**Background**

A student team is entering a contest in which robots clear up a mock decommissioning site. A larger carrier robot brings a small tethered tracked crawler to the head of a stair. The crawler goes down, collects 30 mm cubes from the floor and comes back. Its driver sees only what its camera shows.

**Goals**

- Pick up 30 mm cubes while driving, including cubes whose middle lies up to 40 mm to either side of the robot's own.
- Carry three cubes (0.1 kg in all) and keep them aboard with the nose 45 degrees down.
- Be emptied by hand without tools, standing on its tracks.
- Reach 0.2 m/s on the level. Have the torque for a 45 degree slope with 5 N of tether drag.
- Survive landing on its nose with half its weight at 2 g.
- Show the driver how far off a cube is.
- Have a stop within reach of a hand that cuts all drives but leaves the picture on.

**Constraints**

- At most 420 mm long, 280 mm wide and 150 mm high, without the tether; at most 3 kg.
- The tether is about 10 m long. It brings 12 V from the carrier's 10 A source, RS-485 commands and the camera's USB link. Running power is 40 W.
- The carrier may haul the robot by the tether with 100 N, in any direction from level behind to straight up.
- Dry indoor floors and steps.
- One robot a year, and it must be cheap.
- The maker is a student workshop that builds by hand. There is no money for moulds or press tools.

# The design

**What the stair and the cubes ask**

I size everything for the full 3 kg, about 29 N. On 45 degrees that is 21 N along the slope, plus 5 N of tether, so each track must pull 13 N. Landing on the nose puts 29 N (half the weight at 2 g) on whatever touches first, perhaps on one side only. The tether's 100 N is larger than either, so it gets a load path of its own.

A cube is 30 mm high and 42.4 mm across its diagonal. Every gap that a tumbling cube passes must exceed 42.4 mm; one that must hold it has to be under 30 mm.

**A roller in front, a drawer behind**

A gripper would need several driven joints and exact aim through one camera. A turning roller needs one motor, and the driver only has to drive at the cube. I choose the roller.

A ramp down to the floor would catch on every step edge. Instead the bin's underside stays 10 mm up, and the roller tumbles the cube over a lip whose crest is 20 mm above the floor. The bin is closed below by a drawer that comes out rearward.

The drawer decides where the track motors go. A 37 mm gearmotor in line with the lower track wheels would stand across the cubes' way out, 12 to 42 mm above the floor. So the drive pulleys sit high at the rear, on an axis at 87 mm, and each track is a triangle. The motors' undersides are then at about 62 mm.

Two laser-cut 3 mm aluminium plates, 150 mm apart, carry the track wheels and the roller's pivots. Bin, deck, cross rod and tether bar join them.

**Tracks that can be laid on by hand**

Each track is a catalogue L belt of 65 teeth on 12-tooth pulleys. Thirteen lengths of hollow rubber profile serve as lugs. The belt is ordered without every fifth tooth, and a cable tie round belt and lug takes that tooth's place in the grooves.

The pull of 13 N at the 18.2 mm pitch radius asks 0.24 N m a side; the gearmotor is rated at 0.5. At 130 rpm and 114.3 mm a turn the robot does 0.25 m/s.

Two spans at 30 N, plus 55 N at the motor's 1.0 N m peak, load the drive pulley with at most 115 N. On an extended 6 mm motor shaft, 32 mm beyond the motor's boss, that would bend it with 174 MPa, reversing every turn. So each drive pulley runs on a 6800 bearing in the belt's plane, on an aluminium tube clamped between gearmotor and plate. The tube's 0.95 mm wall sees 115 N x 35 mm / 119 mm³ = 34 MPa. A separate shaft inside brings only torque.

The lower rear wheel is a plain spool in two halves. With its outer half off, the belt is slack enough to pass the flanges. The lower axles have studs 1.2 mm off centre, so turning the front one takes up or gives more than 2 mm of belt.

**A roller that climbs over what it misses**

Rubber bands stretched between two gears sweep the cube in. Their strands move at about 0.4 m/s, faster than the robot, and pass 22 mm above the floor, so they bite into a 30 mm cube.

An off-centre cube meets a gear, whose teeth hang 14 mm above the floor. With a fixed roller it would jam there. So the roller hangs on two arms that swing up 36 degrees and lift gears and arms to 39 mm. The driving pinion lies on the arms' pivot axis, so the gears stay in mesh. Guides at 40 degrees behind the gears steer the cube inward. Through the whole swing the crest stays at least 42.8 mm from the roller's collars, just over the diagonal.

The pinion's torque presses the arms down, so a tooth that lands on a cube would hold them there. A slip clutch inside the pinion ends that: two cork faces under 24 N pass 2 x 0.35 x 24 N x 7.8 mm = 0.13 N m. That is below the collector motor's rated 0.15 N m and puts 4.7 N on a tooth's tip; lifting the nose of a 2 kg robot takes about 10 N.

**Keeping cubes in on the way down**

Nose down, cubes would slide out over the lip. A light flap hangs in the mouth and leaves about 27 mm above the crest. A cube swings it inward; from inside it bears on the bin's front wall.

The drawer is 104 mm wide and 98 mm long inside. A sprung latch frees it, and the cubes pass under the tether bar with 5.6 mm to spare.

**Nose, camera and aim**

Two printed crescents stand ahead of the camera as a prow. Their necks are 8.6 mm square and plug into square aluminium tubes under the cover. With 29 N on one, 78 mm out, the neck sees 29 x 78 / 106 mm³ = 21 MPa. They are printed flat, so that the layers run along the arm.

A laser pointer sits beside the camera on one bolt. Set level, its beam passes over a cube, and at 58 mm from the middle it also passes beside any that lies square within the roller's reach (40 + 15 = 55 mm). So the holder is swung down, about 16 degrees, to put a spot on the floor 300 mm ahead, against which the driver judges the cube.

**Tether and electrics**

A cord in the tether's core, shorter than the wires, takes the pull to the 8 mm cross rod: 100 N x 150 mm / 4 / 50 mm³ = 75 MPa. Cord and wires pass through a clamp with a bell mouth of 10 mm radius. Pulled straight up, the cord turns the clamp's bar with 100 N x (14 + 20) mm = 3.4 N m. Only the grip of the bar's dry end faces resists, under M4 screws drawn to 3 N m; I estimate 5 N m.

One board under the lid holds three current-limited bridges. A 6 A switch between cover and lid cuts the motor rail; logic and camera stay on. Motor and laser plugs are of different series, so they cannot be swapped. The leads from the front run in clips above the roller. The USB link needs a repeater at 5 m.

**Making one a year**

Complex shapes are printed in PETG. Bearing seats are bored afterwards, because a print is not round enough. Shafts and axles are turned aluminium. Gearmotors, pulleys, belts, twelve bearings, camera and laser are bought.

**Assembly and service**

Motors and axles go on the bare plates, where a socket reaches the nuts. Then the plates are joined round the bin, the flap is laid in and the deck closes it. Roller, rails, board and tether follow, then the tracks, drawer and lid. Cover, camera and collector motor are built on the bench and come off as one on four screws, once their leads are unplugged and the laser's is slipped out of the cover's clips. Slots in the cover set the gears' mesh.

**Check against the brief**

The lip's catch, the wider body and the changes to the track named below aren't in the model that follows. The catch and the track hold up its release; the body does so only if the pick-up test fails.

- Size: met; about 373 x 247 x 127 mm against 420 x 280 x 150.
- Mass: estimated at 2.0 to 2.5 kg against 3; to be weighed.
- Speed: met by calculation, 0.25 m/s against 0.2, and still 0.23 after the tether's drop of 0.28 ohm x 2.9 A = 0.8 V.
- Slope: torque met, 0.24 of 0.5 N m. Grip is to be tested; a smooth slope asks a friction of 26 / 21 = 1.2, more than dry rubber reliably gives, so there the carrier must haul. Whether the tether can tip the robot over backward has to be worked out from its centre of mass. The track bears over only 204 mm, so where step edges lie further apart the robot tips from one to the next; the buyer must give their spacing, and a wider one needs a longer track, for which the 420 mm allowed leave only 47 mm. An edge that enters between two lugs meets the plates and bin, 10 mm up, before the belt at 14.5 mm, and can drag on them, so the lugs must stand closer or those undersides rise.
- Pick-up, centred and 40 mm off: to be tested. On a slippery floor an off-centre cube may only be pushed ahead, and on a very grippy one it may stay out; the driver then aims again. If a dry floor shows either, the gears must move out from 42 mm to beyond such a cube's corner when it lies askew, at 40 + 21 = 61 mm. Widening the whole body to suit would make 247 + 2 x 19 = 285 mm, so some of that must be saved between plates and tracks to stay within 280.
- Three cubes kept aboard: not met yet. There is room, and holding them is to be tested, but a cube can stay leaning on the lip under the flap, where nothing holds it. The driver should back briefly and start forward hard before the stair. The camera can't show whether that worked, so the mouth needs a catch that holds this cube too; its shape has to be worked out, and must still let cubes in.
- Emptying: met for cubes that lie flat, 5.6 mm below the bar; one latch, no tool. A tilted one is to be tried.
- Nose landing: 21 MPa by calculation, against about 45 for PETG; the print is to be tested.
- Distance mark: to be tested. Only the bolt's grip holds the aim.
- Hand stop: met; the 6 A switch breaks at most 5.6 A, and a finger reaches its lever in the 25 mm gap between cover and lid.
- Haul: the rod holds at 75 MPa, against a yield of about 240 for 6061-T6; the bar's grip and the printed clamp are to be tested.
- Power: met in running, 12 V x 2.9 A = 35 W for the motors and about 2 W for electronics and camera, so 37 W against 40 with all three at rated torque. With all motors stalled they take 67 W, which the controller must end after one second.
- Cost: not costed; the bought parts must be priced before release. Nothing needs a mould.

design.py (build123d, millimetres) builds the pieces and their assembly, and ends with product, the parts list, where each made piece names the folder of its shop programs. Its other words: bodies: what moves as one, the first standing still; joins: how the copies of a body hold; joints: a tree, each at 0 in the pose drawn; stops: copies that meet at the end of a range; couples: gears, screws, belts and cables; followers: pushed along until they touch; rolls: how it runs on the floor; cables: drawn only; order: each copy with the way it comes from, and how far; show: about six seconds of the product at work; along: threaded on before the wire is fixed; limbs: a latch, tab or flap that bends as part of its piece; carries: the load of its use; yearly: how many are made in a year; spec: the ratings, loads, sizes and flows of such a product; drives: what moves each axis; tools: tool points with their payload. Part 1 of 3:

FILE: design.py
"""Tethered tracked crawler that collects 30 mm cubes. X runs across, Y rearward from the plates' noses, Z up from the floor."""
from math import acos, asin, atan2, cos, degrees, dist, hypot, pi, radians, sin, tan

from build123d import *


# Holes and small parts
M3_CLEAR, M4_CLEAR, M5_CLEAR = 3.4, 4.5, 5.2
INSERT_D, INSERT_L, INSERT_HOLE = 4, 4, 6
WASHERS = {3: (3.2, 7, 0.5), 4: (4.3, 9, 0.8), 5: (5.3, 10, 1)}  # ISO 7089: bore, outside, thickness
WASHER_T = WASHERS[3][2]
WIDE_WASHER = (3.2, 9, 0.8)  # ISO 7093 M3
SPRING_WASHER = (3.1, 6.2, 0.8)  # DIN 127 M3
HEX_HEAD, NUT_T, HEX_PLAY = (5.5, 2), 2.4, 0.1  # ISO 4017 M3: across flats, height; ISO 4032 M3; each side in a printed pocket
MAGNET_D, MAGNET_T, MAGNET_POCKET = 6, 2, 6.2
# 626, 696, 686, 6800: bore, outside, width, inner ring
FRONT_BEARING, SPOOL_BEARING, ROLLER_BEARING, DRIVE_BEARING = (6, 19, 6, 10.2), (6, 15, 5, 8.9), (6, 13, 5, 8.2), (10, 19, 5, 12.9)
JOURNAL_D, TIGHT_JOURNAL_D = 5.99, 6.006  # g6 under an inner ring that stands, m5 under one that turns
METAL_GRIP, PRINT_GRIP = 0.01, 0.05  # interference of a seat on its outer ring, which shoulders also shut in

# Side plates; places on them are (y, z)
HALF, PLATE_T = 75, 3
OUT = HALF + PLATE_T
BOTTOM, TOP, KEEL, TAIL_ANGLE = 10, 110, 245, 26
NOSE_R, TAIL_R = 18, 15
BLOCK_Z = 101
SOCKET_AT, BLOCK_AT = (7, BLOCK_Z), (93, BLOCK_Z)
RAIL_AT = [(180, BLOCK_Z), (202, 96.5)]
PIVOT, STOP_AT = (30, 76.5), (37, 69.5)
STUD_Y, BIN_STUD_Z, DECK_STUD_Z = (135, 161), 44, 70
BIN_AT = [(207, 21), (207, 58.5)]
ROD_AT, BAR_AT = (230, 59), (248, 52)
SPARE_AT = [(96, 47), (262, 71)]
ROD_D, BAR_W, END_THREAD = 8, 8, 10

# Tracks: L belt 244L075 and 12-tooth pulleys to ISO 5296 and ISO 5294
BELT_PITCH, BELT_TEETH, BELT_W, PULLEY_TEETH = 9.525, 65, 19, 12
PITCH_R = BELT_PITCH * PULLEY_TEETH / 2 / pi
PULLEY_R, BACK_R, DRUM_R = 17.8, 19.5, 15.9
BELT_TOOTH = (4.6, 3.2)  # root, tip
GROOVE_W, GROOVE_DEPTH, GROOVE_ANGLE, GROOVE_ROUNDS = 3.05, 2.67, 40, (1.19, 1.17)  # ISO 5294 L: root width, depth, flanks, root and tip radius
AXLE_Z, TRACK_X = 34, 110
FRONT, SPOOL, DRIVE = (24, AXLE_Z), (228, AXLE_Z), (258, 87)
ECCENTRIC = 1.2  # of an axle's stud: turning the front axle takes up or gives 2.4 mm of belt, turning the spool's gives 2.2 more
TREAD_W, FLANGE_D, FLANGE_T, FLANGE_FLARE, BEAD_D, BEAD_T = 22, 46, 1.5, 0.5, 30, 0.6
HUB_D, HUB_L = 24, 14
HUB_BORE, PULLEY_SCREW = 19.5, 7.5  # the drive pulley's hub turns clear round the carrier; its set screws, from the belt's middle
SPOOL_D, SPOOL_FLANGE, SPOOL_RIM = 53, 2.4, 1.6
SPOOL_SPIGOT, SPOOL_PLAY, DRUM_LEAD = (22, 10), 0.2, 1.2  # the inner flange's spigot in the drum; the drum's lead-in under the belt
BEARING_SPAN, SEAT_WEB = 19, 1.5  # over both bearings of an idler, and the shoulder between them
AXLE_D, AXLE_THREAD, AXLE_END, AXLE_FLOAT, AXLE_TAP = 8, 5, 13, 0.4, 7
AXLE_FLATS, AXLE_FLATS_L = 7, 11  # for a spanner, against the locknut
AXLE_FOOT = (11, 1.2)  # spreads the locknut's pull and the belt's moment over the plate
AXLE_BODY = TRACK_X - BEARING_SPAN / 2 - OUT
LUG_W, LUG_H, LUG_WALL, LUG_BASE, LUG_EVERY, FIRST_LUG = 19, 14.5, 3, 2.5, 5, 17
TIE_W, TIE_T, TIE_HEAD = 2.5, 1, (4.5, 3.6, 5)

# Gearmotors
DRIVE_D, DRIVE_BOX, DRIVE_CAN, DRIVE_OFFSET, DRIVE_CLOCK, DRIVE_PCD = 37, 24, (34.5, 30), 7, 80, 31  # 37 mm class
DRIVE_BOSS, DRIVE_SHAFT = (12, 6), 22
SHAFT_D, SHAFT_FLAT = 6, 2.5
COLLECT_D, COLLECT_BOX, COLLECT_CAN, COLLECT_PCD, COLLECT_BOSS, COLLECT_SHAFT = 32, 27, (28, 39), 26, (16, 2), 18  # 32 mm class
COLLECT_X = 33

# Each drive pulley runs on a bearing in the belt's plane, on a carrier that is clamped between gearmotor and plate; a shaft through the carrier brings only the torque
CARRIER_T, CARRIER_D, CARRIER_NECK, CARRIER_BORES = 3, 14, 12.5, (12.1, 7)
DRIVE_X = HALF - CARRIER_T  # the gearmotor's face
SOCKET_D, SOCKET_L, SOCKET_DEPTH, SOCKET_SCREWS = 11.5, 20.5, 16, (5, 11)
SOCKET_X, DRIVE_TIP, DRIVE_FLAT_L = DRIVE_X + DRIVE_BOSS[1] + 0.5, 121, 7

# Collector
MODULE, GEAR_TEETH, GEAR_TIP_R, GEAR_ROOT_R, GEAR_PLAY, GEAR_ROUND = 4, 12, 27.7, 18.6, 0.5, 0.8  # contact ratio 1.2
ARM_LENGTH, ARM_ANGLE = MODULE * GEAR_TEETH, -47
ARM_SWING = 36  # lifts gears and arms 39 above the floor, over a cube that passes under them
WHEEL_X, WHEEL_W, PINION_W, WHEEL_CLOCK = 42, 12, 10, 0
ROLLER_D, ROLLER_FLAT, COLLAR_D, COLLAR_W = 8, 3, 16, 8
BAND_T = 1.2
ARM_X, ARM_T, ARM_R, ARM_EYE = 57, 3.6, 28, 6
PIVOT_D, PIVOT_BORE, PIVOT_BOSS_D, SLEEVE_BORE, ARM_PLAY = 5.97, 6.3, 10, 3.1, 0.4  # the bores are reamed, and run with 0.3 of play
PINION_BOSS = (22, 11.5)  # diameter, height from the pinion's inner face
# Slip clutch in the pinion: a wave spring presses two cork linings with 24 N, which pass 2 x 0.35 x 24 N x 7.8 mm = 0.13 N m
PINION_BORE, PINION_WEB, CLUTCH_POCKET = 12.2, 5, 19
HUB_FLANGE, HUB_JOURNAL, HUB_THREAD, HUB_FLATS, HUB_TIP = (19, 2), 12, (10, 0.75, 5), 8.6, 13.5  # flange: diameter, thickness; thread: diameter, pitch, length
LINING, LINING_WEAR, CLUTCH_PLATE_T, CLUTCH_PLAY = (12.4, 18.4, 1), 0.7, 1, 0.3  # lining: bore, outside, thickness
WAVE_SPRING, WAVE_TURNS, WAVE_T, WAVE_L, WAVE_PRESS = (11, 14.5, 2.7), 3, 0.25, 6.4, 0.15  # spring: bore, outside, height as fitted, 5.2 when free
CLUTCH_NUT = (12, 2)  # across flats, height
TAIL_LENGTH, TAIL_REST, ARM_ROD_D = 58, -14, 6
PEG_REACH, PEG_D, PEG_L = 60.5, 9, 15
BEARING_BOSS_D, BEARING_LIP = 20, 1.5

# Cover and what hangs on it
BLOCK_W, TUBE_WALL, TUBE_END = 12, 1.5, 130  # the cover rails are square tube
BLOCK_X = HALF - BLOCK_W / 2
COVER_Y, COVER_T, COVER_Z = (-2, 104), 1.5, BLOCK_Z + BLOCK_W / 2
COVER_TOP = COVER_Z + COVER_T
COVER_SCREW_Y = (16, 99)
TENON_PLAY, TENON_END, TENON_LEAD, PLUG_START = 0.4, 24, 0.8, 87  # a crescent's tenon fills each tube's front end, and a plug its rear
TENON_TOP = COVER_Z - TUBE_WALL
HORN_T, HORN_TIP = BLOCK_W - 2 * TUBE_WALL - TENON_PLAY, (13, 28, 36)
HORN_TOP = [(-20, 105.5), (-34, 108.5), (-50, 116), (-62, 123.5), (-72, 127), (-78, 124.5), (-80.5, 117)]
HORN_NOSE = [(-79, 102), (-73, 81), (-62, 61), (-44, 43), (-22, 32.5), (0, 28.3)]
HORN_HOLLOW = [(-8, 38), (-21, 44), (-29.5, 55), (-32.5, 68), (-30, 80), (-22, 90), (-12, 95.5)]
LASER_Y, LASER_Z, LASER_D, LASER_L, HOLDER_W = -5, 86.5, 6, 18, 10
LASER_DIP = 15.6  # the holder is drawn level and swung down on its bolt, which puts the spot on the floor 300 ahead
CAMERA_X, CAMERA_Y, CAMERA_Z, CAMERA_SIZE = 11, -3, 80, (106, 20, 27)
LENS_D, LENS_L, CAMERA_PINHOLE = 28, 12, (12, -8)
CAMERA_LEAD = (-37.5, 100)  # x, z of the lead in its back
CAMERA_SCREWS = [(CAMERA_X - 5, -11), (CAMERA_X + 9, -11)]
STRAP_Y, STRAP_T, WIDE_STRAP, NARROW_STRAP = (-12, 45), 2, (-13, 7), (16, 26)
MOUNT_X, MOUNT_Y = (-9, 21), (6, 41)
FOOT_T, FACE_T, RING_X, RING_W, RING_R = 5.5, 3, -32, 10, 17.5
NUT_WELL, MESH_SET = 11, 0.8  # room for a socket round a foot's nut; the cover's slots let the motor shift so far each way, to set the gears' mesh
SHELF_X, SHELF_Y, SHELF_T = 1, -17, 4
CLIP_X, CLIP_Y, CLIP_SIZE, CLIP_WALL = -48, (56, 99), (14, 8, 6.4), 1

# Bin, deck and lid
BIN_Y, BIN_TOP, WALL, SIDE_WALL, FLOOR_T, BIN_MOUTH = (113, 214), 64, 2, 3, 1.8, 104
LIP_Y, LIP_NOSE, CREST = 100, 1, (111, 20)  # the crest stays 42.8 or more from the collars, over a cube's diagonal
GUIDE_X, GUIDE_ANGLE, GUIDE_TOP, GUIDE_T = 35, 40, 17, 3  # behind each gear a guide steers the cube that ran under it in to the bands
REST_Y, REST_W, REST_TIP = 81, 10, 4  # the arms' pegs lie on these
LEDGE_W, LEDGE_T, FLOOR_PLAY = 2.5, 1.2, 0.4  # the floor is a drawer on two ledges, and brings the cubes out rearward under the tether bar
DRAWER_T, DRAWER_WALL, DRAWER_TOP, RIDGE_H, DOOR_TOP = 1.2, 1.4, 30, 4, 52  # its bottom and walls, the ridge at its front, and its opening in the bin's rear wall
RUNNER_WINDOW = ((55, 66), (121, 176))  # x, y
LATCH_X, LATCH_Y, LATCH_W, LATCH_SLIT, LATCH_PRESS, BARB, GRIP = 61, (190, 226), 11, 1, 8, (7, 2.6), (3, 5)  # barb and grip: length, height
FLAP_L, FLAP_T, FLAP_CHEEK, FLAP_PIN, FLAP_PLAY, FLAP_LEAD = 15, 1.2, 3.5, (3, 4), 0.4, 0.8  # the flap leaves 27.4 of the mouth open, and swings clear over a cube in the drawer; pin: diameter, length
PAD_D = 10  # round the head of a stud
WINDOW, WINDOW_PITCH, DECK_WINDOW = 23, 27, ((52, 68), (119, 171))  # under the board, and x, y beside it; too small for a cube
SIDE_WINDOWS = [((93, 109), (21, 41)), ((121, 200), (20, 36)), ((171, 200), (36, 57))]  # y, z in the bin's side walls, where the plates close them
DECK_TOP, BOSS_D, BOARD_Z = 76, 8, 71
BOARD_Y, BOARD_SIZE, BOARD_T, BOARD_INSET = 175, (100, 70), 1.6, 4
LID_Y, LID_W, LID_T, LID_Z = (129, 236), 149, 4, 108.5
RAIL_Y, RAIL_Z, RAIL_TIP, MAGNET_Y = (135, 230), 91.5, 5, (142, 223)
LID_PEG = (5.4, 1.8)  # on each rail, in a pocket of the lid
SWITCH_X, SWITCH_Y, SWITCH_Z, BUSH_HOLE = -38, 120.5, 109.5, 6.2
BRACKET_W, BRACKET_T, BRACKET_BEND, BRACKET_FOOT, BRACKET_HOLES = 11, PLATE_T, 4, 31, (17, 26)

# Tether: angle round the haul cord in the clamp, diameter, colour
TETHER = [(234, 3, "red"), (90, 3, "black"), (18, 3, "red"), (306, 3, "black"), (162, 4, "black")]
BRAID_Y, BRAID_LAY, BRAID_R, SAG_Y, SAG_Z, TRAIL_Z = (290, 710), 120, 4, 470, 30, 56
BINDINGS = [("red", (490, 510)), ("black", (665, 712))]  # tape
WRAP, WRAP_SQUEEZE = (9.5, 13.5, 12), 0.4  # rubber tape round the bundle: bore, outside, width; the clamp squeezes its wall by a fifth
CLAMP_R, CLAMP_SCREW_X, CLAMP_PLAY = 16, 10.5, 0.3
THROAT_D, THROAT_L, BELL_R, EASE_R = 10.5, 14, 10, 2  # the bell mouth keeps each wire's bend at three diameters or more, whichever way the tether is pulled
CORD_D = 1.5  # braided polyethylene, 2 kN, in the braid's core
# Sockets on the board, from its middle
SOCKETS = {"tether": (0, 28), "stop": (-14, 3), "left": (32, 28), "right": (-34, 28), "collector": (-28, -28), "laser": (-12, -28)}
# The camera's USB-A plug and the tether's socket lie on edge on a saddle of the deck: thickness, length, height
USB_AT, USB_PLUG, USB_SOCKET, USB_SHELL, SADDLE_L = (-58, 168, 81), (8, 26, 16), (10, 34, 18), (4.5, 12, 12), 20
VH_PITCH, XH_PITCH, VH_H, XH_H = 3.96, 2.5, 16.5, 9.8  # JST VH and XH, mated
PH_PITCH, PH_H, PH_DEPTH, PH_ENDS = 2, 8, 4.5, 3.9  # JST PH, mated: the laser has a series of its own, so that its lead and a motor's can't be swapped

BASE = (Align.CENTER, Align.CENTER, Align.MIN)
LOW = (Align.MIN, Align.MIN)


def polar(r, angle, about=(0, 0)):
    return (about[0] + r * cos(radians(angle)), about[1] + r * sin(radians(angle)))


def less(p, q):
    return (p[0] - q[0], p[1] - q[1])


def heading(p, q):
    return degrees(atan2(q[1] - p[1], q[0] - p[0]))


ROLLER = polar(ARM_LENGTH, ARM_ANGLE, PIVOT)
ARM_TAIL = polar(TAIL_LENGTH, TAIL_REST, PIVOT)
ARM_PEG = polar(PEG_REACH, degrees(asin((COVER_Z - BLOCK_W - PEG_D / 2 - PIVOT[1]) / PEG_REACH)) - ARM_SWING, PIVOT)
AXLE_HOLES = [polar(ECCENTRIC, 90, at) for at in (FRONT, SPOOL)]
FLOOR_Z = BOTTOM + LEDGE_T
BIN_STUDS, DECK_STUDS = [[(y, z) for y in STUD_Y] for z in (BIN_STUD_Z, DECK_STUD_Z)]
DRIVE_MIDDLE = polar(-DRIVE_OFFSET, DRIVE_CLOCK, DRIVE)
DRIVE_SCREWS = [polar(DRIVE_PCD / 2, DRIVE_CLOCK + 30 + 120 * k, DRIVE_MIDDLE) for k in range(3)]
DRIVE_HOLES = [polar(DRIVE_PCD / 2, 30 + 60 * k, (-DRIVE_OFFSET, 0)) for k in range(6)]
COLLECT_SCREWS = [polar(COLLECT_PCD / 2, 45 + 90 * k) for k in range(4)]
PLATE_HOLES = [SOCKET_AT, BLOCK_AT, *RAIL_AT, PIVOT, STOP_AT, *BIN_STUDS, *DECK_STUDS, *BIN_AT, *DRIVE_SCREWS, *SPARE_AT]
BOARD_HOLES = [(i * (BOARD_SIZE[0] / 2 - BOARD_INSET), j * (BOARD_SIZE[1] / 2 - BOARD_INSET)) for i in (1, -1) for j in (-1, 1)]
WHEELS = [FRONT, SPOOL, DRIVE]
LUG_STATIONS = [FIRST_LUG + k * BELT_PITCH for k in range(0, BELT_TEETH, LUG_EVERY)]


def belt_path():
    """The pitch line as straights and wraps: (length, wheel it starts on, outward direction there, is it a wrap)."""
    path = []
    for a, b, c in zip(WHEELS, WHEELS[1:] + WHEELS, WHEELS[2:] + WHEELS):
        path.append((dist(a, b), a, heading(a, b) - 90, False))
        path.append((radians((heading(b, c) - heading(a, b)) % 360) * PITCH_R, b, heading(a, b) - 90, True))
    return path


def on_belt(station):
    """A place whose Y points out of the belt, and whose origin lies the pitch radius inside it."""
    station %= sum(leg[0] for leg in belt_path())
    for length, wheel, outward, wrap in belt_path():
        if station <= length:
            if wrap:
                return Location((*wheel, 0), outward + degrees(station / PITCH_R) - 90)
            return Location((*polar(station, outward + 90, wheel), 0), outward - 90)
        station -= length


def groove_angle(wheel):
    """The direction of a groove of this pulley that takes a tooth of the belt."""
    station = 0
    for length, start, outward, wrap in belt_path():
        if wrap and start == wheel:
            return outward + degrees((FIRST_LUG - station) % BELT_PITCH / PITCH_R)
        station += length


def toothed(module, teeth, tip_r, root_r, play, tip_round=0):
    """The section of an involute wheel of 20 degrees, with a gap on X."""
    pitch_r = module * teeth / 2
    base_r = pitch_r * cos(radians(20))
    roll = lambda r: tan(acos(base_r / r)) - acos(base_r / r)
    half = lambda r: degrees((pi * module / 2 - play) / 2 / pitch_r + roll(pitch_r) - roll(r))
    radii = [base_r + (tip_r - base_r) * k / 4 for k in range(5)]
    with BuildSketch() as tooth:
        with BuildLine():
            for side in (1, -1):
                Spline([polar(r, side * half(r)) for r in radii])
                Line(polar(base_r, side * half(base_r)), polar(root_r - 1, side * half(base_r)))
            ThreePointArc(polar(tip_r, half(tip_r)), (tip_r, 0), polar(tip_r, -half(tip_r)))
            Line(polar(root_r - 1, half(base_r)), polar(root_r - 1, -half(base_r)))
        make_face()
        if tip_round:
            fillet(tooth.vertices().group_by(Axis.X)[-1], tip_round)
    with BuildSketch() as wheel:
        Circle(root_r)
        with PolarLocations(0, teeth, start_angle=180 / teeth):
            add(tooth.sketch)
    return wheel.sketch


def turned(*corners):
    """The half section of a round piece about Z, from corners (radius, z)."""
    with BuildSketch(Plane.XZ) as section:
        Polygon(*corners, align=None)
    return section.sketch


def span(u, v, plane=Plane.XY):
    """A rectangle from u[0] to u[1] and from v[0] to v[1]."""
    with BuildSketch(plane) as sketch:
        with Locations((min(u), min(v))):
            Rectangle(abs(u[1] - u[0]), abs(v[1] - v[0]), align=LOW)
    return sketch.sketch


def spots(points, d, plane=Plane.XY):
    """Circles of one diameter."""
    with BuildSketch(plane) as sketch:
        with Locations(*points):
            Circle(d / 2)
    return sketch.sketch


def hexagons(points, plane, turn=90):
    """Pockets that keep M3 nuts or hexagon heads from turning, a corner in this direction."""
    with BuildSketch(plane) as sketch:
        with Locations(*points):
            RegularPolygon(HEX_HEAD[0] / 2 + HEX_PLAY, 6, major_radius=False, rotation=turn)
    return sketch.sketch


def drill_point(d):
    """The length of a 118 degree drill's point."""
    return d / 2 * tan(radians(31))


def d_shape(d, flat, plane=Plane.XY):
    """A shaft's section with its flat toward +X."""
    with BuildSketch(plane) as sketch:
        Circle(d / 2)
        with Locations((flat + d / 2, 0)):
            Rectangle(d, d, mode=Mode.SUBTRACT)
    return sketch.sketch


# ---------------------------------------------------------------- frame

def make_side_plate():
    with BuildPart() as plate:
        with BuildSketch() as outline:
            Polygon((0, BOTTOM), (KEEL, BOTTOM), (KEEL + (TOP - BOTTOM) * tan(radians(TAIL_ANGLE)), TOP), (0, TOP), align=None)
            fillet(outline.vertices().sort_by(Axis.X)[-2:], TAIL_R)
            fillet(outline.vertices().group_by(Axis.X)[0].sort_by(Axis.Y)[0], NOSE_R)
            for places, d in ((PLATE_HOLES, M3_CLEAR), ([ROD_AT, BAR_AT], M4_CLEAR), (AXLE_HOLES, M5_CLEAR), ([DRIVE], CARRIER_D + 0.2)):
                with Locations(*places):
                    Circle(d / 2, mode=Mode.SUBTRACT)
        extrude(amount=PLATE_T)
    return plate.part


def tapped_rod(d, half, thread, ends=(1, -1)):
    with BuildPart() as rod:
        Cylinder(d / 2, 2 * half)
        chamfer(rod.edges().filter_by(GeomType.CIRCLE), 0.3)
        tap_ends(half, thread, ends)
    return rod.part


def tap_ends(half, thread, ends=(1, -1)):
    """A blind tapped hole in each of these ends."""
    core = {3: 2.5, 4: 3.3}[thread] / 2
    depth = END_THREAD + 3
    hole = [(0, half), (thread / 2, half), (thread / 2, half - END_THREAD), (core, half - END_THREAD), (core, half - depth), (0, half - depth - drill_point(2 * core))]
    for s in ends:
        revolve(turned(*[(r, s * z) for r, z in hole]), Axis.Z, mode=Mode.SUBTRACT)


def make_cross_rod():
    return tapped_rod(ROD_D, HALF, 4)


def make_tether_bar():  # the grip of its end faces on the plates keeps it from turning under the tether's pull
    with BuildPart() as bar:
        Box(BAR_W, BAR_W, 2 * HALF)
        tap_ends(HALF, 4)
        extrude(spots([(0, CLAMP_SCREW_X), (0, -CLAMP_SCREW_X)], 3, Plane.XZ), amount=BAR_W, both=True, mode=Mode.SUBTRACT)
    return bar.part


def make_tether_clamp():  # one half: its notch sits on the bar, or takes the screws' heads
    throat, seat, land, half = THROAT_D / 2, WRAP[1] / 2 - WRAP_SQUEEZE, THROAT_L / 2, WRAP[2] / 2
    front, rear = -land - EASE_R, land + BELL_R
    with BuildPart() as clamp:
        with BuildSketch(Plane.XZ.offset(-rear)):
            RegularPolygon(CLAMP_R, 8, major_radius=False, rotation=22.5)
        extrude(amount=rear - front)
        with BuildSketch():
            with BuildLine():
                Polyline((throat + BELL_R, rear), (0, rear), (0, front), (throat + EASE_R, front))
                RadiusArc((throat + EASE_R, front), (throat, -land), EASE_R)
                Polyline((throat, -land), (throat, -half), (seat, -half), (seat, half), (throat, half), (throat, land))
                RadiusArc((throat, land), (throat + BELL_R, rear), BELL_R)
            make_face()
        revolve(axis=Axis.Y, mode=Mode.SUBTRACT)
        split(bisect_by=Plane.XY, keep=Keep.BOTTOM)
        with Locations((0, 0, BAR_W - CLAMP_R)):
            Box(2 * CLAMP_R, BAR_W + CLAMP_PLAY, BAR_W, align=(Align.CENTER, Align.CENTER, Align.MAX), mode=Mode.SUBTRACT)
        with GridLocations(2 * CLAMP_SCREW_X, 0, 2, 1):
            Hole(M3_CLEAR / 2)
    return clamp.part


BIN_INNER = HALF - SIDE_WALL
DRAWER_HALF = BIN_MOUTH / 2 + DRAWER_WALL
FLAP_R, FLAP_HALF = FLAP_PIN[0] / 2, BIN_MOUTH / 2 + FLAP_PLAY + FLAP_CHEEK
FLAP_AT = (BIN_Y[0] + WALL + FLAP_PLAY + FLAP_R, BIN_TOP - FLAP_PLAY - FLAP_R)
FLAP_SWING = 90 + degrees(asin(FLAP_PLAY / FLAP_L))  # until its tip meets the deck


def windows(middle, columns, rows, plane):
    with BuildSketch(plane) as sketch:
        with Locations(middle), GridLocations(WINDOW_PITCH, WINDOW_PITCH, columns, rows):
            Rectangle(WINDOW, WINDOW)
    return sketch.sketch


def paired(u, v, plane):
    """A rectangle, and its like on the other side of the middle."""
    with BuildSketch(plane) as sketch:
        with Locations(*[(s * sum(u) / 2, sum(v) / 2) for s in (1, -1)]):
            Rectangle(u[1] - u[0], v[1] - v[0])
    return sketch.sketch


def make_cube_bin():
    (front, rear), base = BIN_Y, Plane.XY.offset(BOTTOM)
    rest, slot = ARM_PEG[1] - PEG_D / 2, FLOOR_Z + FLOOR_T + FLOOR_PLAY
    slope, behind = tan(radians(GUIDE_ANGLE)), GUIDE_X + GUIDE_T / sin(radians(GUIDE_ANGLE))
    with BuildPart() as half:
        extrude(span((0, HALF), BIN_Y, base), amount=BIN_TOP - BOTTOM)
        extrude(span((0, BIN_INNER), (front + WALL, rear - WALL), base), amount=BIN_TOP, mode=Mode.SUBTRACT)
        extrude(span((0, BIN_MOUTH / 2), (front, front + WALL), base), amount=BIN_TOP, mode=Mode.SUBTRACT)
        extrude(span((0, DRAWER_HALF + 2 * FLOOR_PLAY), (rear - WALL, rear), base), amount=DOOR_TOP - BOTTOM, mode=Mode.SUBTRACT)
        with BuildSketch(Plane.YZ):  # the lip
            Polygon((LIP_Y, BOTTOM), (front, BOTTOM), (front, CREST[1]), CREST, (LIP_Y, BOTTOM + LIP_NOSE), align=None)
        extrude(amount=HALF)
        with BuildSketch(base):  # the guide
            Polygon((GUIDE_X, LIP_Y), (HALF, LIP_Y - (HALF - GUIDE_X) * slope), (HALF, CREST[0]), (GUIDE_X, CREST[0]), align=None)
            Polygon((behind, LIP_Y), (BIN_INNER, LIP_Y - (BIN_INNER - behind) * slope), (BIN_INNER, LIP_Y), align=None, mode=Mode.SUBTRACT)
        extrude(amount=GUIDE_TOP - BOTTOM)
        extrude(span((REST_Y, front), (BOTTOM, rest), Plane.YZ.offset(HALF)), amount=-SIDE_WALL)
        with BuildSketch(Plane.XZ.offset(-REST_Y)):  # the rest for the arm's peg
            Polygon((HALF, rest), (HALF - REST_W, rest), (HALF - REST_W, rest - REST_TIP), (HALF, rest - REST_TIP - REST_W), align=None)
        extrude(amount=-REST_W)
        extrude(span((HALF - INSERT_HOLE - 2, BIN_INNER), (BIN_AT[0][0] - 4.5, rear - WALL), base), amount=BIN_TOP - BOTTOM)  # a corner post for the inserts
        extrude(span((0, BIN_INNER), (front + WALL, rear), base), amount=slot - BOTTOM, mode=Mode.SUBTRACT)
        with BuildSketch(Plane.XZ.offset(-rear)):  # the floor's ledge, and the bead that keeps it down
            add(span((BIN_INNER - LEDGE_W, BIN_INNER), (BOTTOM, FLOOR_Z)))
            Polygon((BIN_INNER, slot - FLOOR_PLAY), (BIN_INNER, slot + 2 * LEDGE_W), (BIN_INNER - LEDGE_W, slot + LEDGE_W), (BIN_INNER - LEDGE_W, slot + LEDGE_W - FLOOR_PLAY), align=None)
        extrude(amount=rear - front - WALL)
        with Locations(*[Plane((BIN_INNER, y, z), z_dir=(-1, 0, 0)) for y, z in BIN_STUDS]):  # pads that hold the studs' heads
            Cone(PAD_D / 2 + HEX_HEAD[1], PAD_D / 2, HEX_HEAD[1], align=BASE)
        extrude(hexagons(BIN_STUDS, Plane.YZ.offset(BIN_INNER)), amount=-HEX_HEAD[1], mode=Mode.SUBTRACT)
        extrude(spots(BIN_STUDS, M3_CLEAR, Plane.YZ.offset(HALF)), amount=-SIDE_WALL, mode=Mode.SUBTRACT)
        extrude(spots(BIN_AT, INSERT_D, Plane.YZ.offset(HALF)), amount=-INSERT_HOLE, mode=Mode.SUBTRACT)
        with BuildSketch(Plane.YZ.offset(FLAP_HALF + FLAP_PLAY)):  # a cradle for the flap's pin, which the deck closes
            wall, seat, back = front + WALL, FLAP_AT[1] - FLAP_R, FLAP_AT[0] + FLAP_R + FLAP_PLAY
            Polygon((wall, seat), (wall, seat - 2 * (WALL + FLAP_R + FLAP_PLAY)), (back + WALL, seat - WALL), (back + WALL, BIN_TOP),
                    (back + FLAP_LEAD, BIN_TOP), (back, BIN_TOP - FLAP_LEAD), (back, seat), align=None)
        extrude(amount=FLAP_PIN[1])
        for window in SIDE_WINDOWS:
            extrude(span(*window, Plane.YZ.offset(HALF)), amount=-SIDE_WALL, mode=Mode.SUBTRACT)
        mirror(about=Plane.YZ)
    return half.part


def make_bin_floor():  # a drawer as wide as the bin's mouth, with a runner on each side
    (front, rear), base = BIN_Y, Plane.XY.offset(FLOOR_Z)
    top, catch, half, runner, nose = FLOOR_Z + FLOOR_T, rear - WALL - 0.2, LATCH_W / 2, BIN_INNER - FLOOR_PLAY, BIN_MOUTH / 2 - FLOOR_PLAY
    with BuildPart() as floor:
        extrude(span((-DRAWER_HALF, DRAWER_HALF), (front + WALL, rear), base), amount=DRAWER_TOP - FLOOR_Z)
        extrude(span((-runner, runner), (front + WALL, rear), base), amount=FLOOR_T)
        extrude(span((-BIN_MOUTH / 2, BIN_MOUTH / 2), (front, rear - DRAWER_WALL), base.offset(DRAWER_T)), amount=DRAWER_TOP, mode=Mode.SUBTRACT)
        extrude(paired(*RUNNER_WINDOW, base), amount=FLOOR_T, mode=Mode.SUBTRACT)
        extrude(span((-nose, nose), (front + FLOOR_PLAY, front + WALL), base), amount=FLOOR_T + RIDGE_H)  # the ridge takes the cubes along
        extrude(span((LATCH_X - half - LATCH_SLIT, LATCH_X + half + LATCH_SLIT), LATCH_Y, base), amount=FLOOR_T, mode=Mode.SUBTRACT)
        with BuildSketch(Plane.YZ.offset(LATCH_X)):  # the latch: its barb catches inside the bin's rear wall, until a finger presses the grip down and draws the floor out
            add(span(LATCH_Y, (FLOOR_Z, top)))
            add(span((LATCH_Y[1] - GRIP[0], LATCH_Y[1]), (top, top + GRIP[1])))
            Polygon((catch - BARB[0], top), (catch, top), (catch, top + BARB[1]), (catch - 1, top + BARB[1]), align=None)
        extrude(amount=half, both=True)
    return floor.part


def make_bin_flap():  # a cube swings it inward; with the nose down its cheeks lie on the bin's front wall, and it keeps the cubes aboard
    with BuildPart() as flap:
        extrude(span((FLAP_R - FLAP_T, FLAP_R), (-FLAP_L, 0), Plane.YZ), amount=FLAP_HALF)
        with BuildSketch(Plane.YZ.offset(FLAP_HALF)):  # the cheek
            Circle(FLAP_R)
            Polygon((-FLAP_R, 0), (-FLAP_R - FLAP_PLAY, FLAP_LEAD - FLAP_L), (FLAP_LEAD - FLAP_R - FLAP_PLAY, -FLAP_L), (FLAP_R, -FLAP_L), (FLAP_R, 0), align=None)
        extrude(amount=-FLAP_CHEEK)
        extrude(spots([(0, 0)], FLAP_PIN[0], Plane.YZ.offset(FLAP_HALF)), amount=FLAP_PIN[1])
        mirror(about=Plane.YZ)
    return flap.part


SADDLE_Y = USB_AT[1] + USB_SOCKET[1] / 2
SADDLE_TOP = USB_AT[2] - USB_SOCKET[2] / 2
TIE_Z = SADDLE_TOP - 3  # the roof of the tie's tunnel


def make_deck():
    floor = BIN_TOP + FLOOR_T
    board = [(x, BOARD_Y + y) for x, y in BOARD_HOLES]
    bracket = [(SWITCH_X + x, SWITCH_Y) for x in BRACKET_HOLES]
    saddle = (USB_AT[0] - USB_SOCKET[0] / 2, USB_AT[0] + USB_SOCKET[0] / 2)
    with BuildPart() as deck:
        extrude(span((-HALF, HALF), BIN_Y, Plane.XY.offset(BIN_TOP)), amount=DECK_TOP - BIN_TOP)
        extrude(span((-BIN_INNER, BIN_INNER), (BIN_Y[0] + WALL, BIN_Y[1]), Plane.XY.offset(floor)), amount=DECK_TOP, mode=Mode.SUBTRACT)
        extrude(windows((0, BOARD_Y - BOARD_INSET), 3, 3, Plane.XY.offset(BIN_TOP)), amount=FLOOR_T, mode=Mode.SUBTRACT)
        extrude(paired(*DECK_WINDOW, Plane.XY.offset(BIN_TOP)), amount=FLOOR_T, mode=Mode.SUBTRACT)
        extrude(spots(board, BOSS_D, Plane.XY.offset(floor)), amount=BOARD_Z - floor)
        extrude(span((SWITCH_X, SWITCH_X + BRACKET_FOOT), (BIN_Y[0] + WALL, SWITCH_Y + BRACKET_W / 2), Plane.XY.offset(floor)), amount=DECK_TOP - floor)
        extrude(spots(board, INSERT_D, Plane.XY.offset(BOARD_Z)), amount=-INSERT_HOLE, mode=Mode.SUBTRACT)
        extrude(spots(bracket, INSERT_D, Plane.XY.offset(DECK_TOP)), amount=-INSERT_HOLE, mode=Mode.SUBTRACT)
        extrude(span(saddle, (SADDLE_Y - SADDLE_L / 2, SADDLE_Y + SADDLE_L / 2), Plane.XY.offset(floor)), amount=SADDLE_TOP - floor)
        extrude(span(saddle, (SADDLE_Y - TIE_W, SADDLE_Y + TIE_W), Plane.XY.offset(floor)), amount=TIE_Z - floor, mode=Mode.SUBTRACT)
        for s in (1, -1):  # pads that hold the studs' heads
            for y in STUD_Y:
                extrude(span((y - PAD_D / 2, y + PAD_D / 2), (floor, DECK_TOP), Plane.YZ.offset(s * BIN_INNER)), amount=-s * HEX_HEAD[1])
            extrude(hexagons(DECK_STUDS, Plane.YZ.offset(s * BIN_INNER)), amount=-s * HEX_HEAD[1], mode=Mode.SUBTRACT)
            extrude(spots(DECK_STUDS, M3_CLEAR, Plane.YZ.offset(s * HALF)), amount=-s * SIDE_WALL, mode=Mode.SUBTRACT)
    return deck.part


def rail_bolts(places):
    """Bolt holes across a rail, with a nut's pocket in each face, so that it fits either side"""
    with BuildPart() as holes:
        extrude(spots(places, M3_CLEAR, Plane.YZ), amount=BLOCK_W / 2, both=True)
        for s in (1, -1):
            extrude(hexagons(places, Plane.YZ.offset(s * BLOCK_W / 2)), amount=-s * NUT_T)
    return holes.part


LID_MIDDLE = sum(LID_Y) / 2


def make_lid_rail():
    (front, rear), (first, second) = RAIL_Y, RAIL_AT
    with BuildPart() as rail:
        with BuildSketch(Plane.YZ):
            Polygon((front, LID_Z), (front, LID_Z - RAIL_TIP), (first[0] - BLOCK_W, LID_Z - RAIL_TIP), (first[0] - 4, first[1] - 5), (second[0] - 4, RAIL_Z), (second[0] + 4, RAIL_Z),
                    (second[0] + BLOCK_W, LID_Z - RAIL_TIP), (rear, LID_Z - RAIL_TIP), (rear, LID_Z), align=None)
        extrude(amount=BLOCK_W / 2, both=True)
        extrude(spots([(0, LID_MIDDLE)], LID_PEG[0], Plane.XY.offset(LID_Z)), amount=LID_PEG[1])
        chamfer(rail.edges().group_by(Axis.Z)[-1], 0.4)
        add(rail_bolts(RAIL_AT), mode=Mode.SUBTRACT)
        extrude(spots([(0, y) for y in MAGNET_Y], MAGNET_POCKET, Plane.XY.offset(LID_Z)), amount=-MAGNET_T, mode=Mode.SUBTRACT)
    return rail.part


LID_MAGNETS = [(s * BLOCK_X, y) for s in (1, -1) for y in MAGNET_Y]
LID_POCKETS = [*LID_MAGNETS, (BLOCK_X, LID_MIDDLE), (-BLOCK_X, LID_MIDDLE)]


def make_lid():
    with BuildPart() as lid:
        extrude(span((-LID_W / 2, LID_W / 2), LID_Y), amount=LID_T)
        extrude(spots(LID_POCKETS, MAGNET_POCKET), amount=MAGNET_T, mode=Mode.SUBTRACT)  # for the magnets and the rails' pegs
    return lid.part


COVER_SCREWS = [(s * BLOCK_X, y) for y in COVER_SCREW_Y for s in (1, -1)]
MOUNT_SCREWS = [(x, y) for x in MOUNT_X for y in MOUNT_Y]


def make_cover():
    with BuildPart() as cover:
        extrude(span((0.3 - HALF, HALF - 0.3), COVER_Y), amount=COVER_T)
        extrude(spots(COVER_SCREWS, M3_CLEAR), amount=COVER_T, mode=Mode.SUBTRACT)
        with BuildSketch(), Locations(*MOUNT_SCREWS):  # under the straps
            SlotCenterToCenter(2 * MESH_SET, M3_CLEAR, rotation=90)
        extrude(amount=COVER_T, mode=Mode.SUBTRACT)
    return cover.part


def make_cover_rail():  # carries the cover, and takes a crescent's moment to two bolts
    bore = BLOCK_W - 2 * TUBE_WALL
    with BuildPart() as rail:
        with BuildSketch(Plane.XZ.offset(-TUBE_END)):
            Rectangle(BLOCK_W, BLOCK_W)
            Rectangle(bore, bore, mode=Mode.SUBTRACT)
        extrude(amount=TUBE_END - COVER_Y[0])
        extrude(spots([(SOCKET_AT[0], 0), (BLOCK_AT[0], 0)], M3_CLEAR, Plane.YZ), amount=BLOCK_W, both=True, mode=Mode.SUBTRACT)
        extrude(spots([(0, y) for y in COVER_SCREW_Y], M3_CLEAR), amount=BLOCK_W, mode=Mode.SUBTRACT)
    return rail.part


def make_rail_plug():  # flush with the tube's rear end, it holds the cover's insert, and a nut against either wall
    with BuildPart() as plug:
        extrude(span((-HORN_T / 2, HORN_T / 2), (PLUG_START, TUBE_END), Plane.XY.offset(TENON_TOP)), amount=-HORN_T)
        chamfer(plug.edges().group_by(Axis.Y)[0], TENON_LEAD)
        extrude(spots([BLOCK_AT], M3_CLEAR, Plane.YZ), amount=HORN_T, both=True, mode=Mode.SUBTRACT)
        for s in (1, -1):
            extrude(hexagons([BLOCK_AT], Plane.YZ.offset(s * HORN_T / 2), turn=0), amount=-s * NUT_T, mode=Mode.SUBTRACT)
        extrude(spots([(0, COVER_SCREW_Y[1])], INSERT_D, Plane.XY.offset(TENON_TOP)), amount=-INSERT_HOLE - 1, mode=Mode.SUBTRACT)
    return plug.part


def make_crescent():
    upper, lower, mouth = TENON_TOP, TENON_TOP - HORN_T, COVER_Y[0] - 1
    tip_y, tip_low, tip_high = HORN_TIP
    with BuildPart() as horn:
        with BuildSketch() as outline:
            with BuildLine():
                Polyline((mouth, lower), (TENON_END, lower), (TENON_END, upper), HORN_TOP[0])
                Spline(HORN_TOP, tangents=((-1, 0), (0, -1)))
                Spline(HORN_TOP[-1], *HORN_NOSE, tangents=((0, -1), (1, -0.05)))
                Polyline(HORN_NOSE[-1], (tip_y, tip_low), (tip_y, tip_high), (tip_y - 8, tip_high))
                Spline((tip_y - 8, tip_high), *HORN_HOLLOW, (mouth, lower), tangents=((-1, 0), (1, 0)))
            make_face()
            fillet(outline.vertices().group_by(Axis.X)[-2], 2.5)
            with Locations(SOCKET_AT):
                Circle(M3_CLEAR / 2, mode=Mode.SUBTRACT)
        extrude(amount=HORN_T)
        chamfer(horn.edges().group_by(Axis.X)[-1], TENON_LEAD)
        extrude(spots([(COVER_SCREW_Y[0], HORN_T / 2)], INSERT_D, Plane.XZ.offset(-upper)), amount=INSERT_HOLE + 1, mode=Mode.SUBTRACT)  # for the cover's insert
    return horn.part


def make_laser_holder():
    half, (bolt_y, bolt_z) = HOLDER_W / 2, SOCKET_AT
    with BuildPart() as holder:
        with BuildSketch():
            add(span((LASER_Y, LASER_Y + LASER_L + 2), (LASER_Z - half, LASER_Z + half)))
            add(span((bolt_y - half, bolt_y + half), (LASER_Z, bolt_z)))
            with Locations(SOCKET_AT):
                Circle(half)
                Circle(M3_CLEAR / 2, mode=Mode.SUBTRACT)
        extrude(amount=HOLDER_W)
        barrel = Plane((LASER_Y, LASER_Z, half), x_dir=(0, 1, 0), z_dir=(1, 0, 0))
        extrude(spots([(0, 0)], LASER_D + 0.2, barrel), amount=LASER_L, mode=Mode.SUBTRACT)
        extrude(spots([(0, 0)], LASER_D - 2, barrel), amount=LASER_L + 2, mode=Mode.SUBTRACT)  # for the leads
    return holder.part


def camera_strap(sides, bolt_x):
    lip = COVER_TOP - CAMERA_Z - CAMERA_SIZE[2]
    with BuildPart() as strap:
        extrude(span(sides, STRAP_Y), amount=STRAP_T)
        extrude(span(sides, (STRAP_Y[0], STRAP_Y[0] + 4)), amount=-lip)
        extrude(spots([(bolt_x, y) for y in MOUNT_Y], M3_CLEAR), amount=STRAP_T, mode=Mode.SUBTRACT)
    return strap.part


def make_wide_strap():
    return camera_strap(WIDE_STRAP, MOUNT_X[0])


def make_narrow_strap():
    return camera_strap(NARROW_STRAP, MOUNT_X[1])


FOOT_Z = (COVER_Z - FOOT_T - HEX_HEAD[1] - PIVOT[1], COVER_Z - PIVOT[1])
FOOT_RIM = NUT_WELL / 2 + 1.5  # from a stud to the foot's edge


def foot_holes(z):
    """The two bolt holes in a motor mount's foot: a pocket holds each head, and a sunk nut makes the bolt fast as a stud; the mounts are drawn about the motor's axis"""
    places, underside = [(y - PIVOT[0], z) for y in MOUNT_Y], Plane.XZ.offset(-FOOT_Z[0])
    with BuildPart() as holes:
        extrude(spots(places, M3_CLEAR, underside), amount=FOOT_Z[0] - FOOT_Z[1])
        extrude(hexagons(places, underside), amount=-HEX_HEAD[1])
        extrude(spots(places, NUT_WELL, Plane.XZ.offset(-FOOT_Z[1])), amount=NUT_T)
    return holes.part


def make_motor_ring():
    (front, rear), reach = [y - PIVOT[0] for y in MOUNT_Y], MOUNT_X[0] + FOOT_RIM - RING_X
    with BuildPart() as ring:
        with BuildSketch():
            Circle(RING_R)
            add(span((-RING_R, RING_R), (0, FOOT_Z[1])))
            Circle(COLLECT_CAN[0] / 2 + 0.2, mode=Mode.SUBTRACT)
        extrude(amount=RING_W)
        extrude(span((front - FOOT_RIM, RING_R), FOOT_Z), amount=reach)
        extrude(span((front + FOOT_RIM, rear - FOOT_RIM), FOOT_Z, Plane.XY.offset(RING_W)), amount=reach, mode=Mode.SUBTRACT)  # leaves a lug for each stud
        add(foot_holes(MOUNT_X[0] - RING_X), mode=Mode.SUBTRACT)
    return ring.part


def make_motor_bracket():
    back, shelf, reach = CAMERA_Y + 0.2 - PIVOT[0], CAMERA_Z - PIVOT[1], SHELF_X - COLLECT_X
    with BuildPart() as bracket:
        with BuildSketch():  # the face that the gearmotor is screwed to
            Circle(RING_R)
            add(span((back, RING_R), (0, FOOT_Z[1])))
            Circle(COLLECT_BOSS[0] / 2 + 0.15, mode=Mode.SUBTRACT)
            with Locations(*COLLECT_SCREWS):
                Circle(M3_CLEAR / 2, mode=Mode.SUBTRACT)
        extrude(amount=FACE_T)
        extrude(span((back, RING_R), FOOT_Z), amount=MOUNT_X[1] - FOOT_RIM - COLLECT_X)
        with BuildSketch(Plane.XY.offset(FACE_T)):  # back wall and the camera's shelf
            add(span((back, back + SHELF_T), (shelf - SHELF_T, FOOT_Z[1])))
            add(span((SHELF_Y - PIVOT[0], back), (shelf - SHELF_T, shelf)))
        extrude(amount=reach - FACE_T)
        add(foot_holes(MOUNT_X[1] - COLLECT_X), mode=Mode.SUBTRACT)
        extrude(spots([(y - PIVOT[0], x - COLLECT_X) for x, y in CAMERA_SCREWS], M3_CLEAR, Plane.XZ.offset(-shelf)), amount=SHELF_T, mode=Mode.SUBTRACT)
    return bracket.part


def make_switch_bracket():
    t, height = BRACKET_T, SWITCH_Z - DECK_TOP
    with BuildPart() as bracket:
        with BuildSketch(Plane.XZ) as section:
            Polygon((0, 0), (BRACKET_FOOT, 0), (BRACKET_FOOT, t), (t, t), (t, height), (0, height), align=None)
            fillet(section.vertices().sort_by_distance((0, 0, 0))[0], BRACKET_BEND + t)
            fillet(section.vertices().sort_by_distance((t, t, 0))[0], BRACKET_BEND)
        extrude(amount=BRACKET_W / 2, both=True)
        extrude(spots([(0, height)], BRACKET_W, Plane.YZ), amount=t)
        extrude(spots([(0, height)], BUSH_HOLE, Plane.YZ), amount=t, mode=Mode.SUBTRACT)
        extrude(spots([(x, 0) for x in BRACKET_HOLES], M3_CLEAR), amount=t, mode=Mode.SUBTRACT)
    return bracket.part


def make_driver_board():
    with BuildPart() as board:
        with BuildSketch():
            RectangleRounded(*BOARD_SIZE, 2)
            with Locations(*BOARD_HOLES):
                Circle(1.6, mode=Mode.SUBTRACT)
            for name, poles in (("tether", 4), ("stop", 2)):  # for the posts of the power headers
                with Locations(SOCKETS[name]), GridLocations(VH_PITCH, 0, poles, 1):
                    Circle(0.85, mode=Mode.SUBTRACT)
        extrude(amount=BOARD_T)
    return board.part


# ---------------------------------------------------------------- collector

def make_pinion():
    with BuildPart() as pinion:
        extrude(toothed(MODULE, GEAR_TEETH, GEAR_TIP_R, GEAR_ROOT_R, GEAR_PLAY, GEAR_ROUND), amount=PINION_W)
        Cylinder(PINION_BOSS[0] / 2, PINION_BOSS[1], align=BASE)
        r, pocket = PINION_BORE / 2, CLUTCH_POCKET / 2  # the clutch lies inside the boss
        revolve(turned((0, 0), (r + 0.3, 0), (r, 0.3), (r, PINION_WEB), (pocket, PINION_WEB), (pocket, PINION_BOSS[1]), (0, PINION_BOSS[1])), Axis.Z, mode=Mode.SUBTRACT)
    return pinion.part


# The clutch's pieces are measured from the pinion's inner face.
HUB_START, HUB_SHOULDER = -LINING[2] - HUB_FLANGE[1], PINION_WEB + LINING[2] - LINING_WEAR

CLUTCH_PLATES = [PINION_WEB + LINING[2] + k * (CLUTCH_PLATE_T + WAVE_SPRING[2]) for k in (0, 1)]


def make_pinion_hub():  # it is carried by the gearmotor's shaft alone; the pinion can turn on its journal, and two flats drive the clutch plates
    r, flange, journal, stem = SHAFT_D / 2, HUB_FLANGE[0] / 2, HUB_JOURNAL / 2, HUB_THREAD[0] / 2
    with BuildPart() as hub:
        revolve(turned((r + 0.4, HUB_START), (flange, HUB_START), (flange, -LINING[2]), (journal, -LINING[2]), (journal, HUB_SHOULDER - 0.3), (journal - 0.3, HUB_SHOULDER),
                       (stem, HUB_SHOULDER), (stem, HUB_TIP - 0.5), (stem - 0.5, HUB_TIP), (r, HUB_TIP), (r, HUB_START + 0.4)), Axis.Z)
        for s in (1, -1):
            extrude(span((-stem, stem), (s * HUB_FLATS / 2, s * stem), Plane.XY.offset(HUB_SHOULDER)), amount=HUB_TIP, mode=Mode.SUBTRACT)
        extrude(spots([(0, PINION_WEB / 2)], 3, Plane.YZ), amount=HUB_JOURNAL, mode=Mode.SUBTRACT)
    return hub.part


def make_clutch_lining():  # glued to the pinion, so that the slip and its heat are on metal
    return make_ring(*LINING)


def make_clutch_plate():
    with BuildPart() as plate:
        Cylinder(LINING[1] / 2, CLUTCH_PLATE_T, align=BASE)
        with BuildSketch():
            Circle((HUB_THREAD[0] + CLUTCH_PLAY) / 2)
            Rectangle(LINING[1], HUB_FLATS + CLUTCH_PLAY, mode=Mode.INTERSECT)
        extrude(amount=CLUTCH_PLATE_T, mode=Mode.SUBTRACT)
    return plate.part


def make_roller_wheel():
    with BuildPart() as wheel:
        extrude(toothed(MODULE, GEAR_TEETH, GEAR_TIP_R, GEAR_ROOT_R, GEAR_PLAY, GEAR_ROUND), amount=WHEEL_W / 2, both=True)
        extrude(d_shape(ROLLER_D + 0.15, ROLLER_FLAT + 0.08), amount=WHEEL_W, both=True, mode=Mode.SUBTRACT)
    return wheel.part


ROLLER_SHOULDER = ARM_X - 0.2
ROLLER_END = ARM_X + ROLLER_BEARING[2]
FLAT_START = WHEEL_X - COLLAR_W - 1


def make_roller_shaft():
    r, j = ROLLER_D / 2, TIGHT_JOURNAL_D / 2
    end = [(r, ROLLER_SHOULDER), (j, ROLLER_SHOULDER), (j, ROLLER_END - 0.4), (j - 0.4, ROLLER_END), (0, ROLLER_END)]
    with BuildPart() as shaft:
        revolve(turned(*end, *[(a, -z) for a, z in reversed(end)]), Axis.Z)
        for s in (1, -1):  # flats for the wheels and the collars' screws
            extrude(span((ROLLER_FLAT, r), (-r, r), Plane.XY.offset(s * FLAT_START)), amount=s * (ROLLER_SHOULDER - FLAT_START), mode=Mode.SUBTRACT)
    return shaft.part


def make_left_arm():
    roller, tail, peg, stop = [less(at, PIVOT) for at in (ROLLER, ARM_TAIL, ARM_PEG, STOP_AT)]
    stop_r, stop_angle = hypot(*stop), heading((0, 0), stop)
    seat, width = ROLLER_BEARING[1] - PRINT_GRIP, ROLLER_BEARING[2]
    with BuildPart() as arm:
        with BuildSketch():
            with Locations((0, 0), tail):
                Circle(ARM_EYE)
            with Locations(roller):
                Circle(ARM_R)
            Polygon((0, 0), stop, polar(ARM_R, 175, roller), polar(ARM_R, -4, roller), polar(ARM_EYE, -4, tail), polar(ARM_EYE, TAIL_REST + 90, tail), polar(ARM_EYE, TAIL_REST + 90), align=None)
            notch = CenterArc((0, 0), stop_r, stop_angle, -60, mode=Mode.PRIVATE)
            SlotArc(notch, 3 + 2 * ARM_PLAY, mode=Mode.SUBTRACT)  # the long screw runs free here, and only backs up the lower stop
        extrude(amount=ARM_T)
        extrude(spots([(0, 0)], PIVOT_BOSS_D), amount=HALF - ARM_PLAY - ARM_X)
        extrude(spots([peg], PEG_D), amount=PEG_L)  # lies on the bin's rest, and meets the cover rail at the top of the swing
        extrude(spots([roller], BEARING_BOSS_D), amount=width + BEARING_LIP)
        pocket = turned((0, 0), (seat / 2 + 0.4, 0), (seat / 2, 0.4), (seat / 2, width), (seat / 2 - 1, width + 1), (seat / 2 - 1, width + BEARING_LIP), (0, width + BEARING_LIP))
        revolve(pocket.moved(Pos(*roller)), Axis((*roller, 0), (0, 0, 1)), mode=Mode.SUBTRACT)
        for place, d in (((0, 0), PIVOT_BORE), (tail, M3_CLEAR)):
            extrude(spots([place], d), amount=HALF, mode=Mode.SUBTRACT)
    return arm.part


def make_right_arm():
    with BuildPart() as arm:
        add(mirror(make_left_arm(), Plane.XY, mode=Mode.PRIVATE))
    return arm.part


def make_arm_rod():
    return tapped_rod(ARM_ROD_D, ARM_X, 3)


SLEEVE_L = HALF - ARM_X + ARM_PLAY


def make_pivot_sleeve():
    with BuildPart() as sleeve:
        Cylinder(SHAFT_D / 2, SLEEVE_L, align=BASE)
        chamfer(sleeve.edges().filter_by(GeomType.CIRCLE), 0.3)
        Hole(SLEEVE_BORE / 2)
    return sleeve.part


PIN_L = HALF - ARM_X


def make_pivot_pin():  # carries the left arm, and ends 1.5 short of the pinion's hub
    return tapped_rod(PIVOT_D, PIN_L / 2, 3, ends=(1,))


# ---------------------------------------------------------------- tracks

def make_stub_axle():
    r, j, t, end = AXLE_D / 2, JOURNAL_D / 2, AXLE_THREAD / 2, AXLE_BODY + BEARING_SPAN + AXLE_FLOAT
    foot_r, foot_t = AXLE_FOOT[0] / 2, AXLE_FOOT[1]
    with BuildPart() as axle:
        revolve(turned((0, 0), (foot_r, 0), (foot_r, foot_t), (r, foot_t), (r, AXLE_BODY), (j, AXLE_BODY), (j, end - 0.3), (j - 0.3, end),
                       (1.5, end), (1.5, end - AXLE_TAP), (1.25, end - AXLE_TAP), (1.25, end - AXLE_TAP - 3), (0, end - AXLE_TAP - 3.75)), Axis.Z)
        extrude(spots([(ECCENTRIC, 0)], 2 * t), amount=-AXLE_END)
        chamfer(axle.edges().group_by(Axis.Z)[0], 0.5)
        for s in (1, -1):
            extrude(span((s * AXLE_FLATS / 2, s * r), (-r, r), Plane.XY.offset(AXLE_BODY)), amount=-AXLE_FLATS_L, mode=Mode.SUBTRACT)
    return axle.part


CARRIER_SHOULDER = TRACK_X - DRIVE_BEARING[2] / 2 - DRIVE_X
CARRIER_L, CARRIER_DEPTH = CARRIER_SHOULDER + DRIVE_BEARING[2], SOCKET_X + SOCKET_L + 0.5 - DRIVE_X
CARRIER_JOURNAL = DRIVE_BEARING[0] - 0.01


def make_bearing_carrier():  # its wide bore is piloted on the gearmotor's boss
    r, neck, j, (wide, narrow) = CARRIER_D / 2, CARRIER_NECK / 2, CARRIER_JOURNAL / 2, CARRIER_BORES
    with BuildPart() as carrier:
        extrude(spots([(-DRIVE_OFFSET, 0)], DRIVE_D), amount=CARRIER_T)
        revolve(turned((0, 0), (r, 0), (r, CARRIER_SHOULDER - 3), (neck, CARRIER_SHOULDER - 1), (neck, CARRIER_SHOULDER), (j, CARRIER_SHOULDER), (j, CARRIER_L - 0.4), (j - 0.4, CARRIER_L), (0, CARRIER_L)), Axis.Z)
        revolve(turned((0, 0), (wide / 2, 0), (wide / 2, CARRIER_DEPTH), (narrow / 2, CARRIER_DEPTH + drill_point(wide - narrow)), (narrow / 2, CARRIER_L), (0, CARRIER_L)), Axis.Z, mode=Mode.SUBTRACT)
        extrude(spots(DRIVE_HOLES, M3_CLEAR), amount=CARRIER_T, mode=Mode.SUBTRACT)
    return carrier.part


DRIVE_L, DRIVE_SHAFT_D, SOCKET_DRILL = DRIVE_TIP - SOCKET_X, SHAFT_D - 0.02, SHAFT_D - 0.2


def make_drive_shaft():  # a socket with two set screws for the gearmotor's flat, and a flat for the pulley's
    r, j, bore, drilled = SOCKET_D / 2, DRIVE_SHAFT_D / 2, SHAFT_D / 2, SOCKET_DEPTH + 1
    with BuildPart() as shaft:
        revolve(turned((bore + 0.4, 0), (r, 0), (r, SOCKET_L - 0.5), (r - 0.5, SOCKET_L), (j, SOCKET_L), (j, DRIVE_L - 0.4), (j - 0.4, DRIVE_L), (0, DRIVE_L),
                       (0, drilled + drill_point(SOCKET_DRILL)), (SOCKET_DRILL / 2, drilled), (SOCKET_DRILL / 2, SOCKET_DEPTH), (bore, SOCKET_DEPTH), (bore, 0.4)), Axis.Z)
        extrude(spots([(0, z) for z in SOCKET_SCREWS], 3, Plane.YZ), amount=SOCKET_D, mode=Mode.SUBTRACT)
        extrude(span((SHAFT_FLAT, j), (-j, j), Plane.XY.offset(DRIVE_L)), amount=-DRIVE_FLAT_L, mode=Mode.SUBTRACT)
    return shaft.part


def bearing_seat(bearing, face, grip, slope=0):
    """Corners (radius, z) of a seat with its lead-in, and a shoulder that touches the outer ring only"""
    r, floor = (bearing[1] - grip) / 2, BEARING_SPAN / 2 - bearing[2]
    return [(r - SEAT_WEB, floor - slope), (r, floor), (r, face - 0.5), (r + 0.5, face)]


SPOOL_FACE = TREAD_W / 2 + SPOOL_FLANGE
SPOOL_SIDE = [*bearing_seat(SPOOL_BEARING, SPOOL_FACE, PRINT_GRIP, slope=2), (SPOOL_D / 2, SPOOL_FACE), (SPOOL_D / 2, SPOOL_FACE - SPOOL_RIM), (DRUM_R, TREAD_W / 2)]


def make_spool():  # drum and outer flange: it is pushed in under the belt, onto the inner flange's spigot
    web, recess, end = SPOOL_SIDE[0][0], SPOOL_SPIGOT[0] / 2, -TREAD_W / 2
    floor = end + SPOOL_SPIGOT[1] + SPOOL_PLAY
    with BuildPart() as spool:
        revolve(turned(*SPOOL_SIDE, (DRUM_R, end + DRUM_LEAD), (DRUM_R - DRUM_LEAD, end), (recess + 0.5, end), (recess, end + 0.5), (recess, floor), (web, floor)), Axis.Z)
    return spool.part


def make_spool_flange():
    web, spigot, tip = SPOOL_SIDE[0][0], (SPOOL_SPIGOT[0] - SPOOL_PLAY) / 2, TREAD_W / 2 - SPOOL_SPIGOT[1]
    with BuildPart() as flange:
        revolve(turned(*SPOOL_SIDE, (spigot, TREAD_W / 2), (spigot, tip + 0.5), (spigot - 0.5, tip), (web, tip)), Axis.Z)
    return flange.part


def lug_section():
    """Hollow D-section rubber with a small groove along each side of its base."""
    r = LUG_W / 2
    with BuildSketch() as section:
        for radius, base, mode in ((r, 0, Mode.ADD), (r - LUG_WALL, LUG_BASE, Mode.SUBTRACT)):
            with BuildLine():
                Polyline((radius, LUG_H - r), (radius, base), (-radius, base), (-radius, LUG_H - r))
                ThreePointArc((radius, LUG_H - r), (0, LUG_H - r + radius), (-radius, LUG_H - r))
            make_face(mode=mode)
        with Locations((r, LUG_BASE + 0.5), (-r, LUG_BASE + 0.5)):
            Circle(0.6, mode=Mode.SUBTRACT)
    return section.sketch


def make_lug():
    with BuildPart() as lug:
        extrude(lug_section(), amount=BELT_W / 2, both=True)
    return lug.part


# ---------------------------------------------------------------- bought parts

PULLEY_END = TREAD_W / 2 + FLANGE_T + BEAD_T
HUB_END = -PULLEY_END - HUB_L


def pulley_body():
    """Teeth to ISO 5294, and two flared flanges under staked beads."""
    root = (PULLEY_R - GROOVE_DEPTH, GROOVE_W / 2)
    mouth = polar(2 * GROOVE_DEPTH, GROOVE_ANGLE / 2, root)
    flange = [(0, TREAD_W / 2), (BACK_R, TREAD_W / 2), (FLANGE_D / 2, TREAD_W / 2 + FLANGE_FLARE), (FLANGE_D / 2, PULLEY_END - BEAD_T), (BEAD_D / 2, PULLEY_END - BEAD_T), (BEAD_D / 2, PULLEY_END), (0, PULLEY_END)]
    with BuildPart() as body:
        with BuildSketch() as teeth:
            Circle(PULLEY_R)
            with PolarLocations(0, PULLEY_TEETH):
                Polygon((root[0], -root[1]), (mouth[0], -mouth[1]), mouth, root, align=None, mode=Mode.SUBTRACT)
            roots = [v for v in teeth.vertices() if hypot(v.X, v.Y) < DRUM_R]
            tips = [v for v in teeth.vertices() if hypot(v.X, v.Y) > DRUM_R]
            fillet(roots, GROOVE_ROUNDS[0])
            fillet(tips, GROOVE_ROUNDS[1])
        extrude(amount=TREAD_W / 2, both=True)
        for s in (1, -1):
            revolve(turned(*[(r, s * z) for r, z in flange]), Axis.Z)
    return body.part
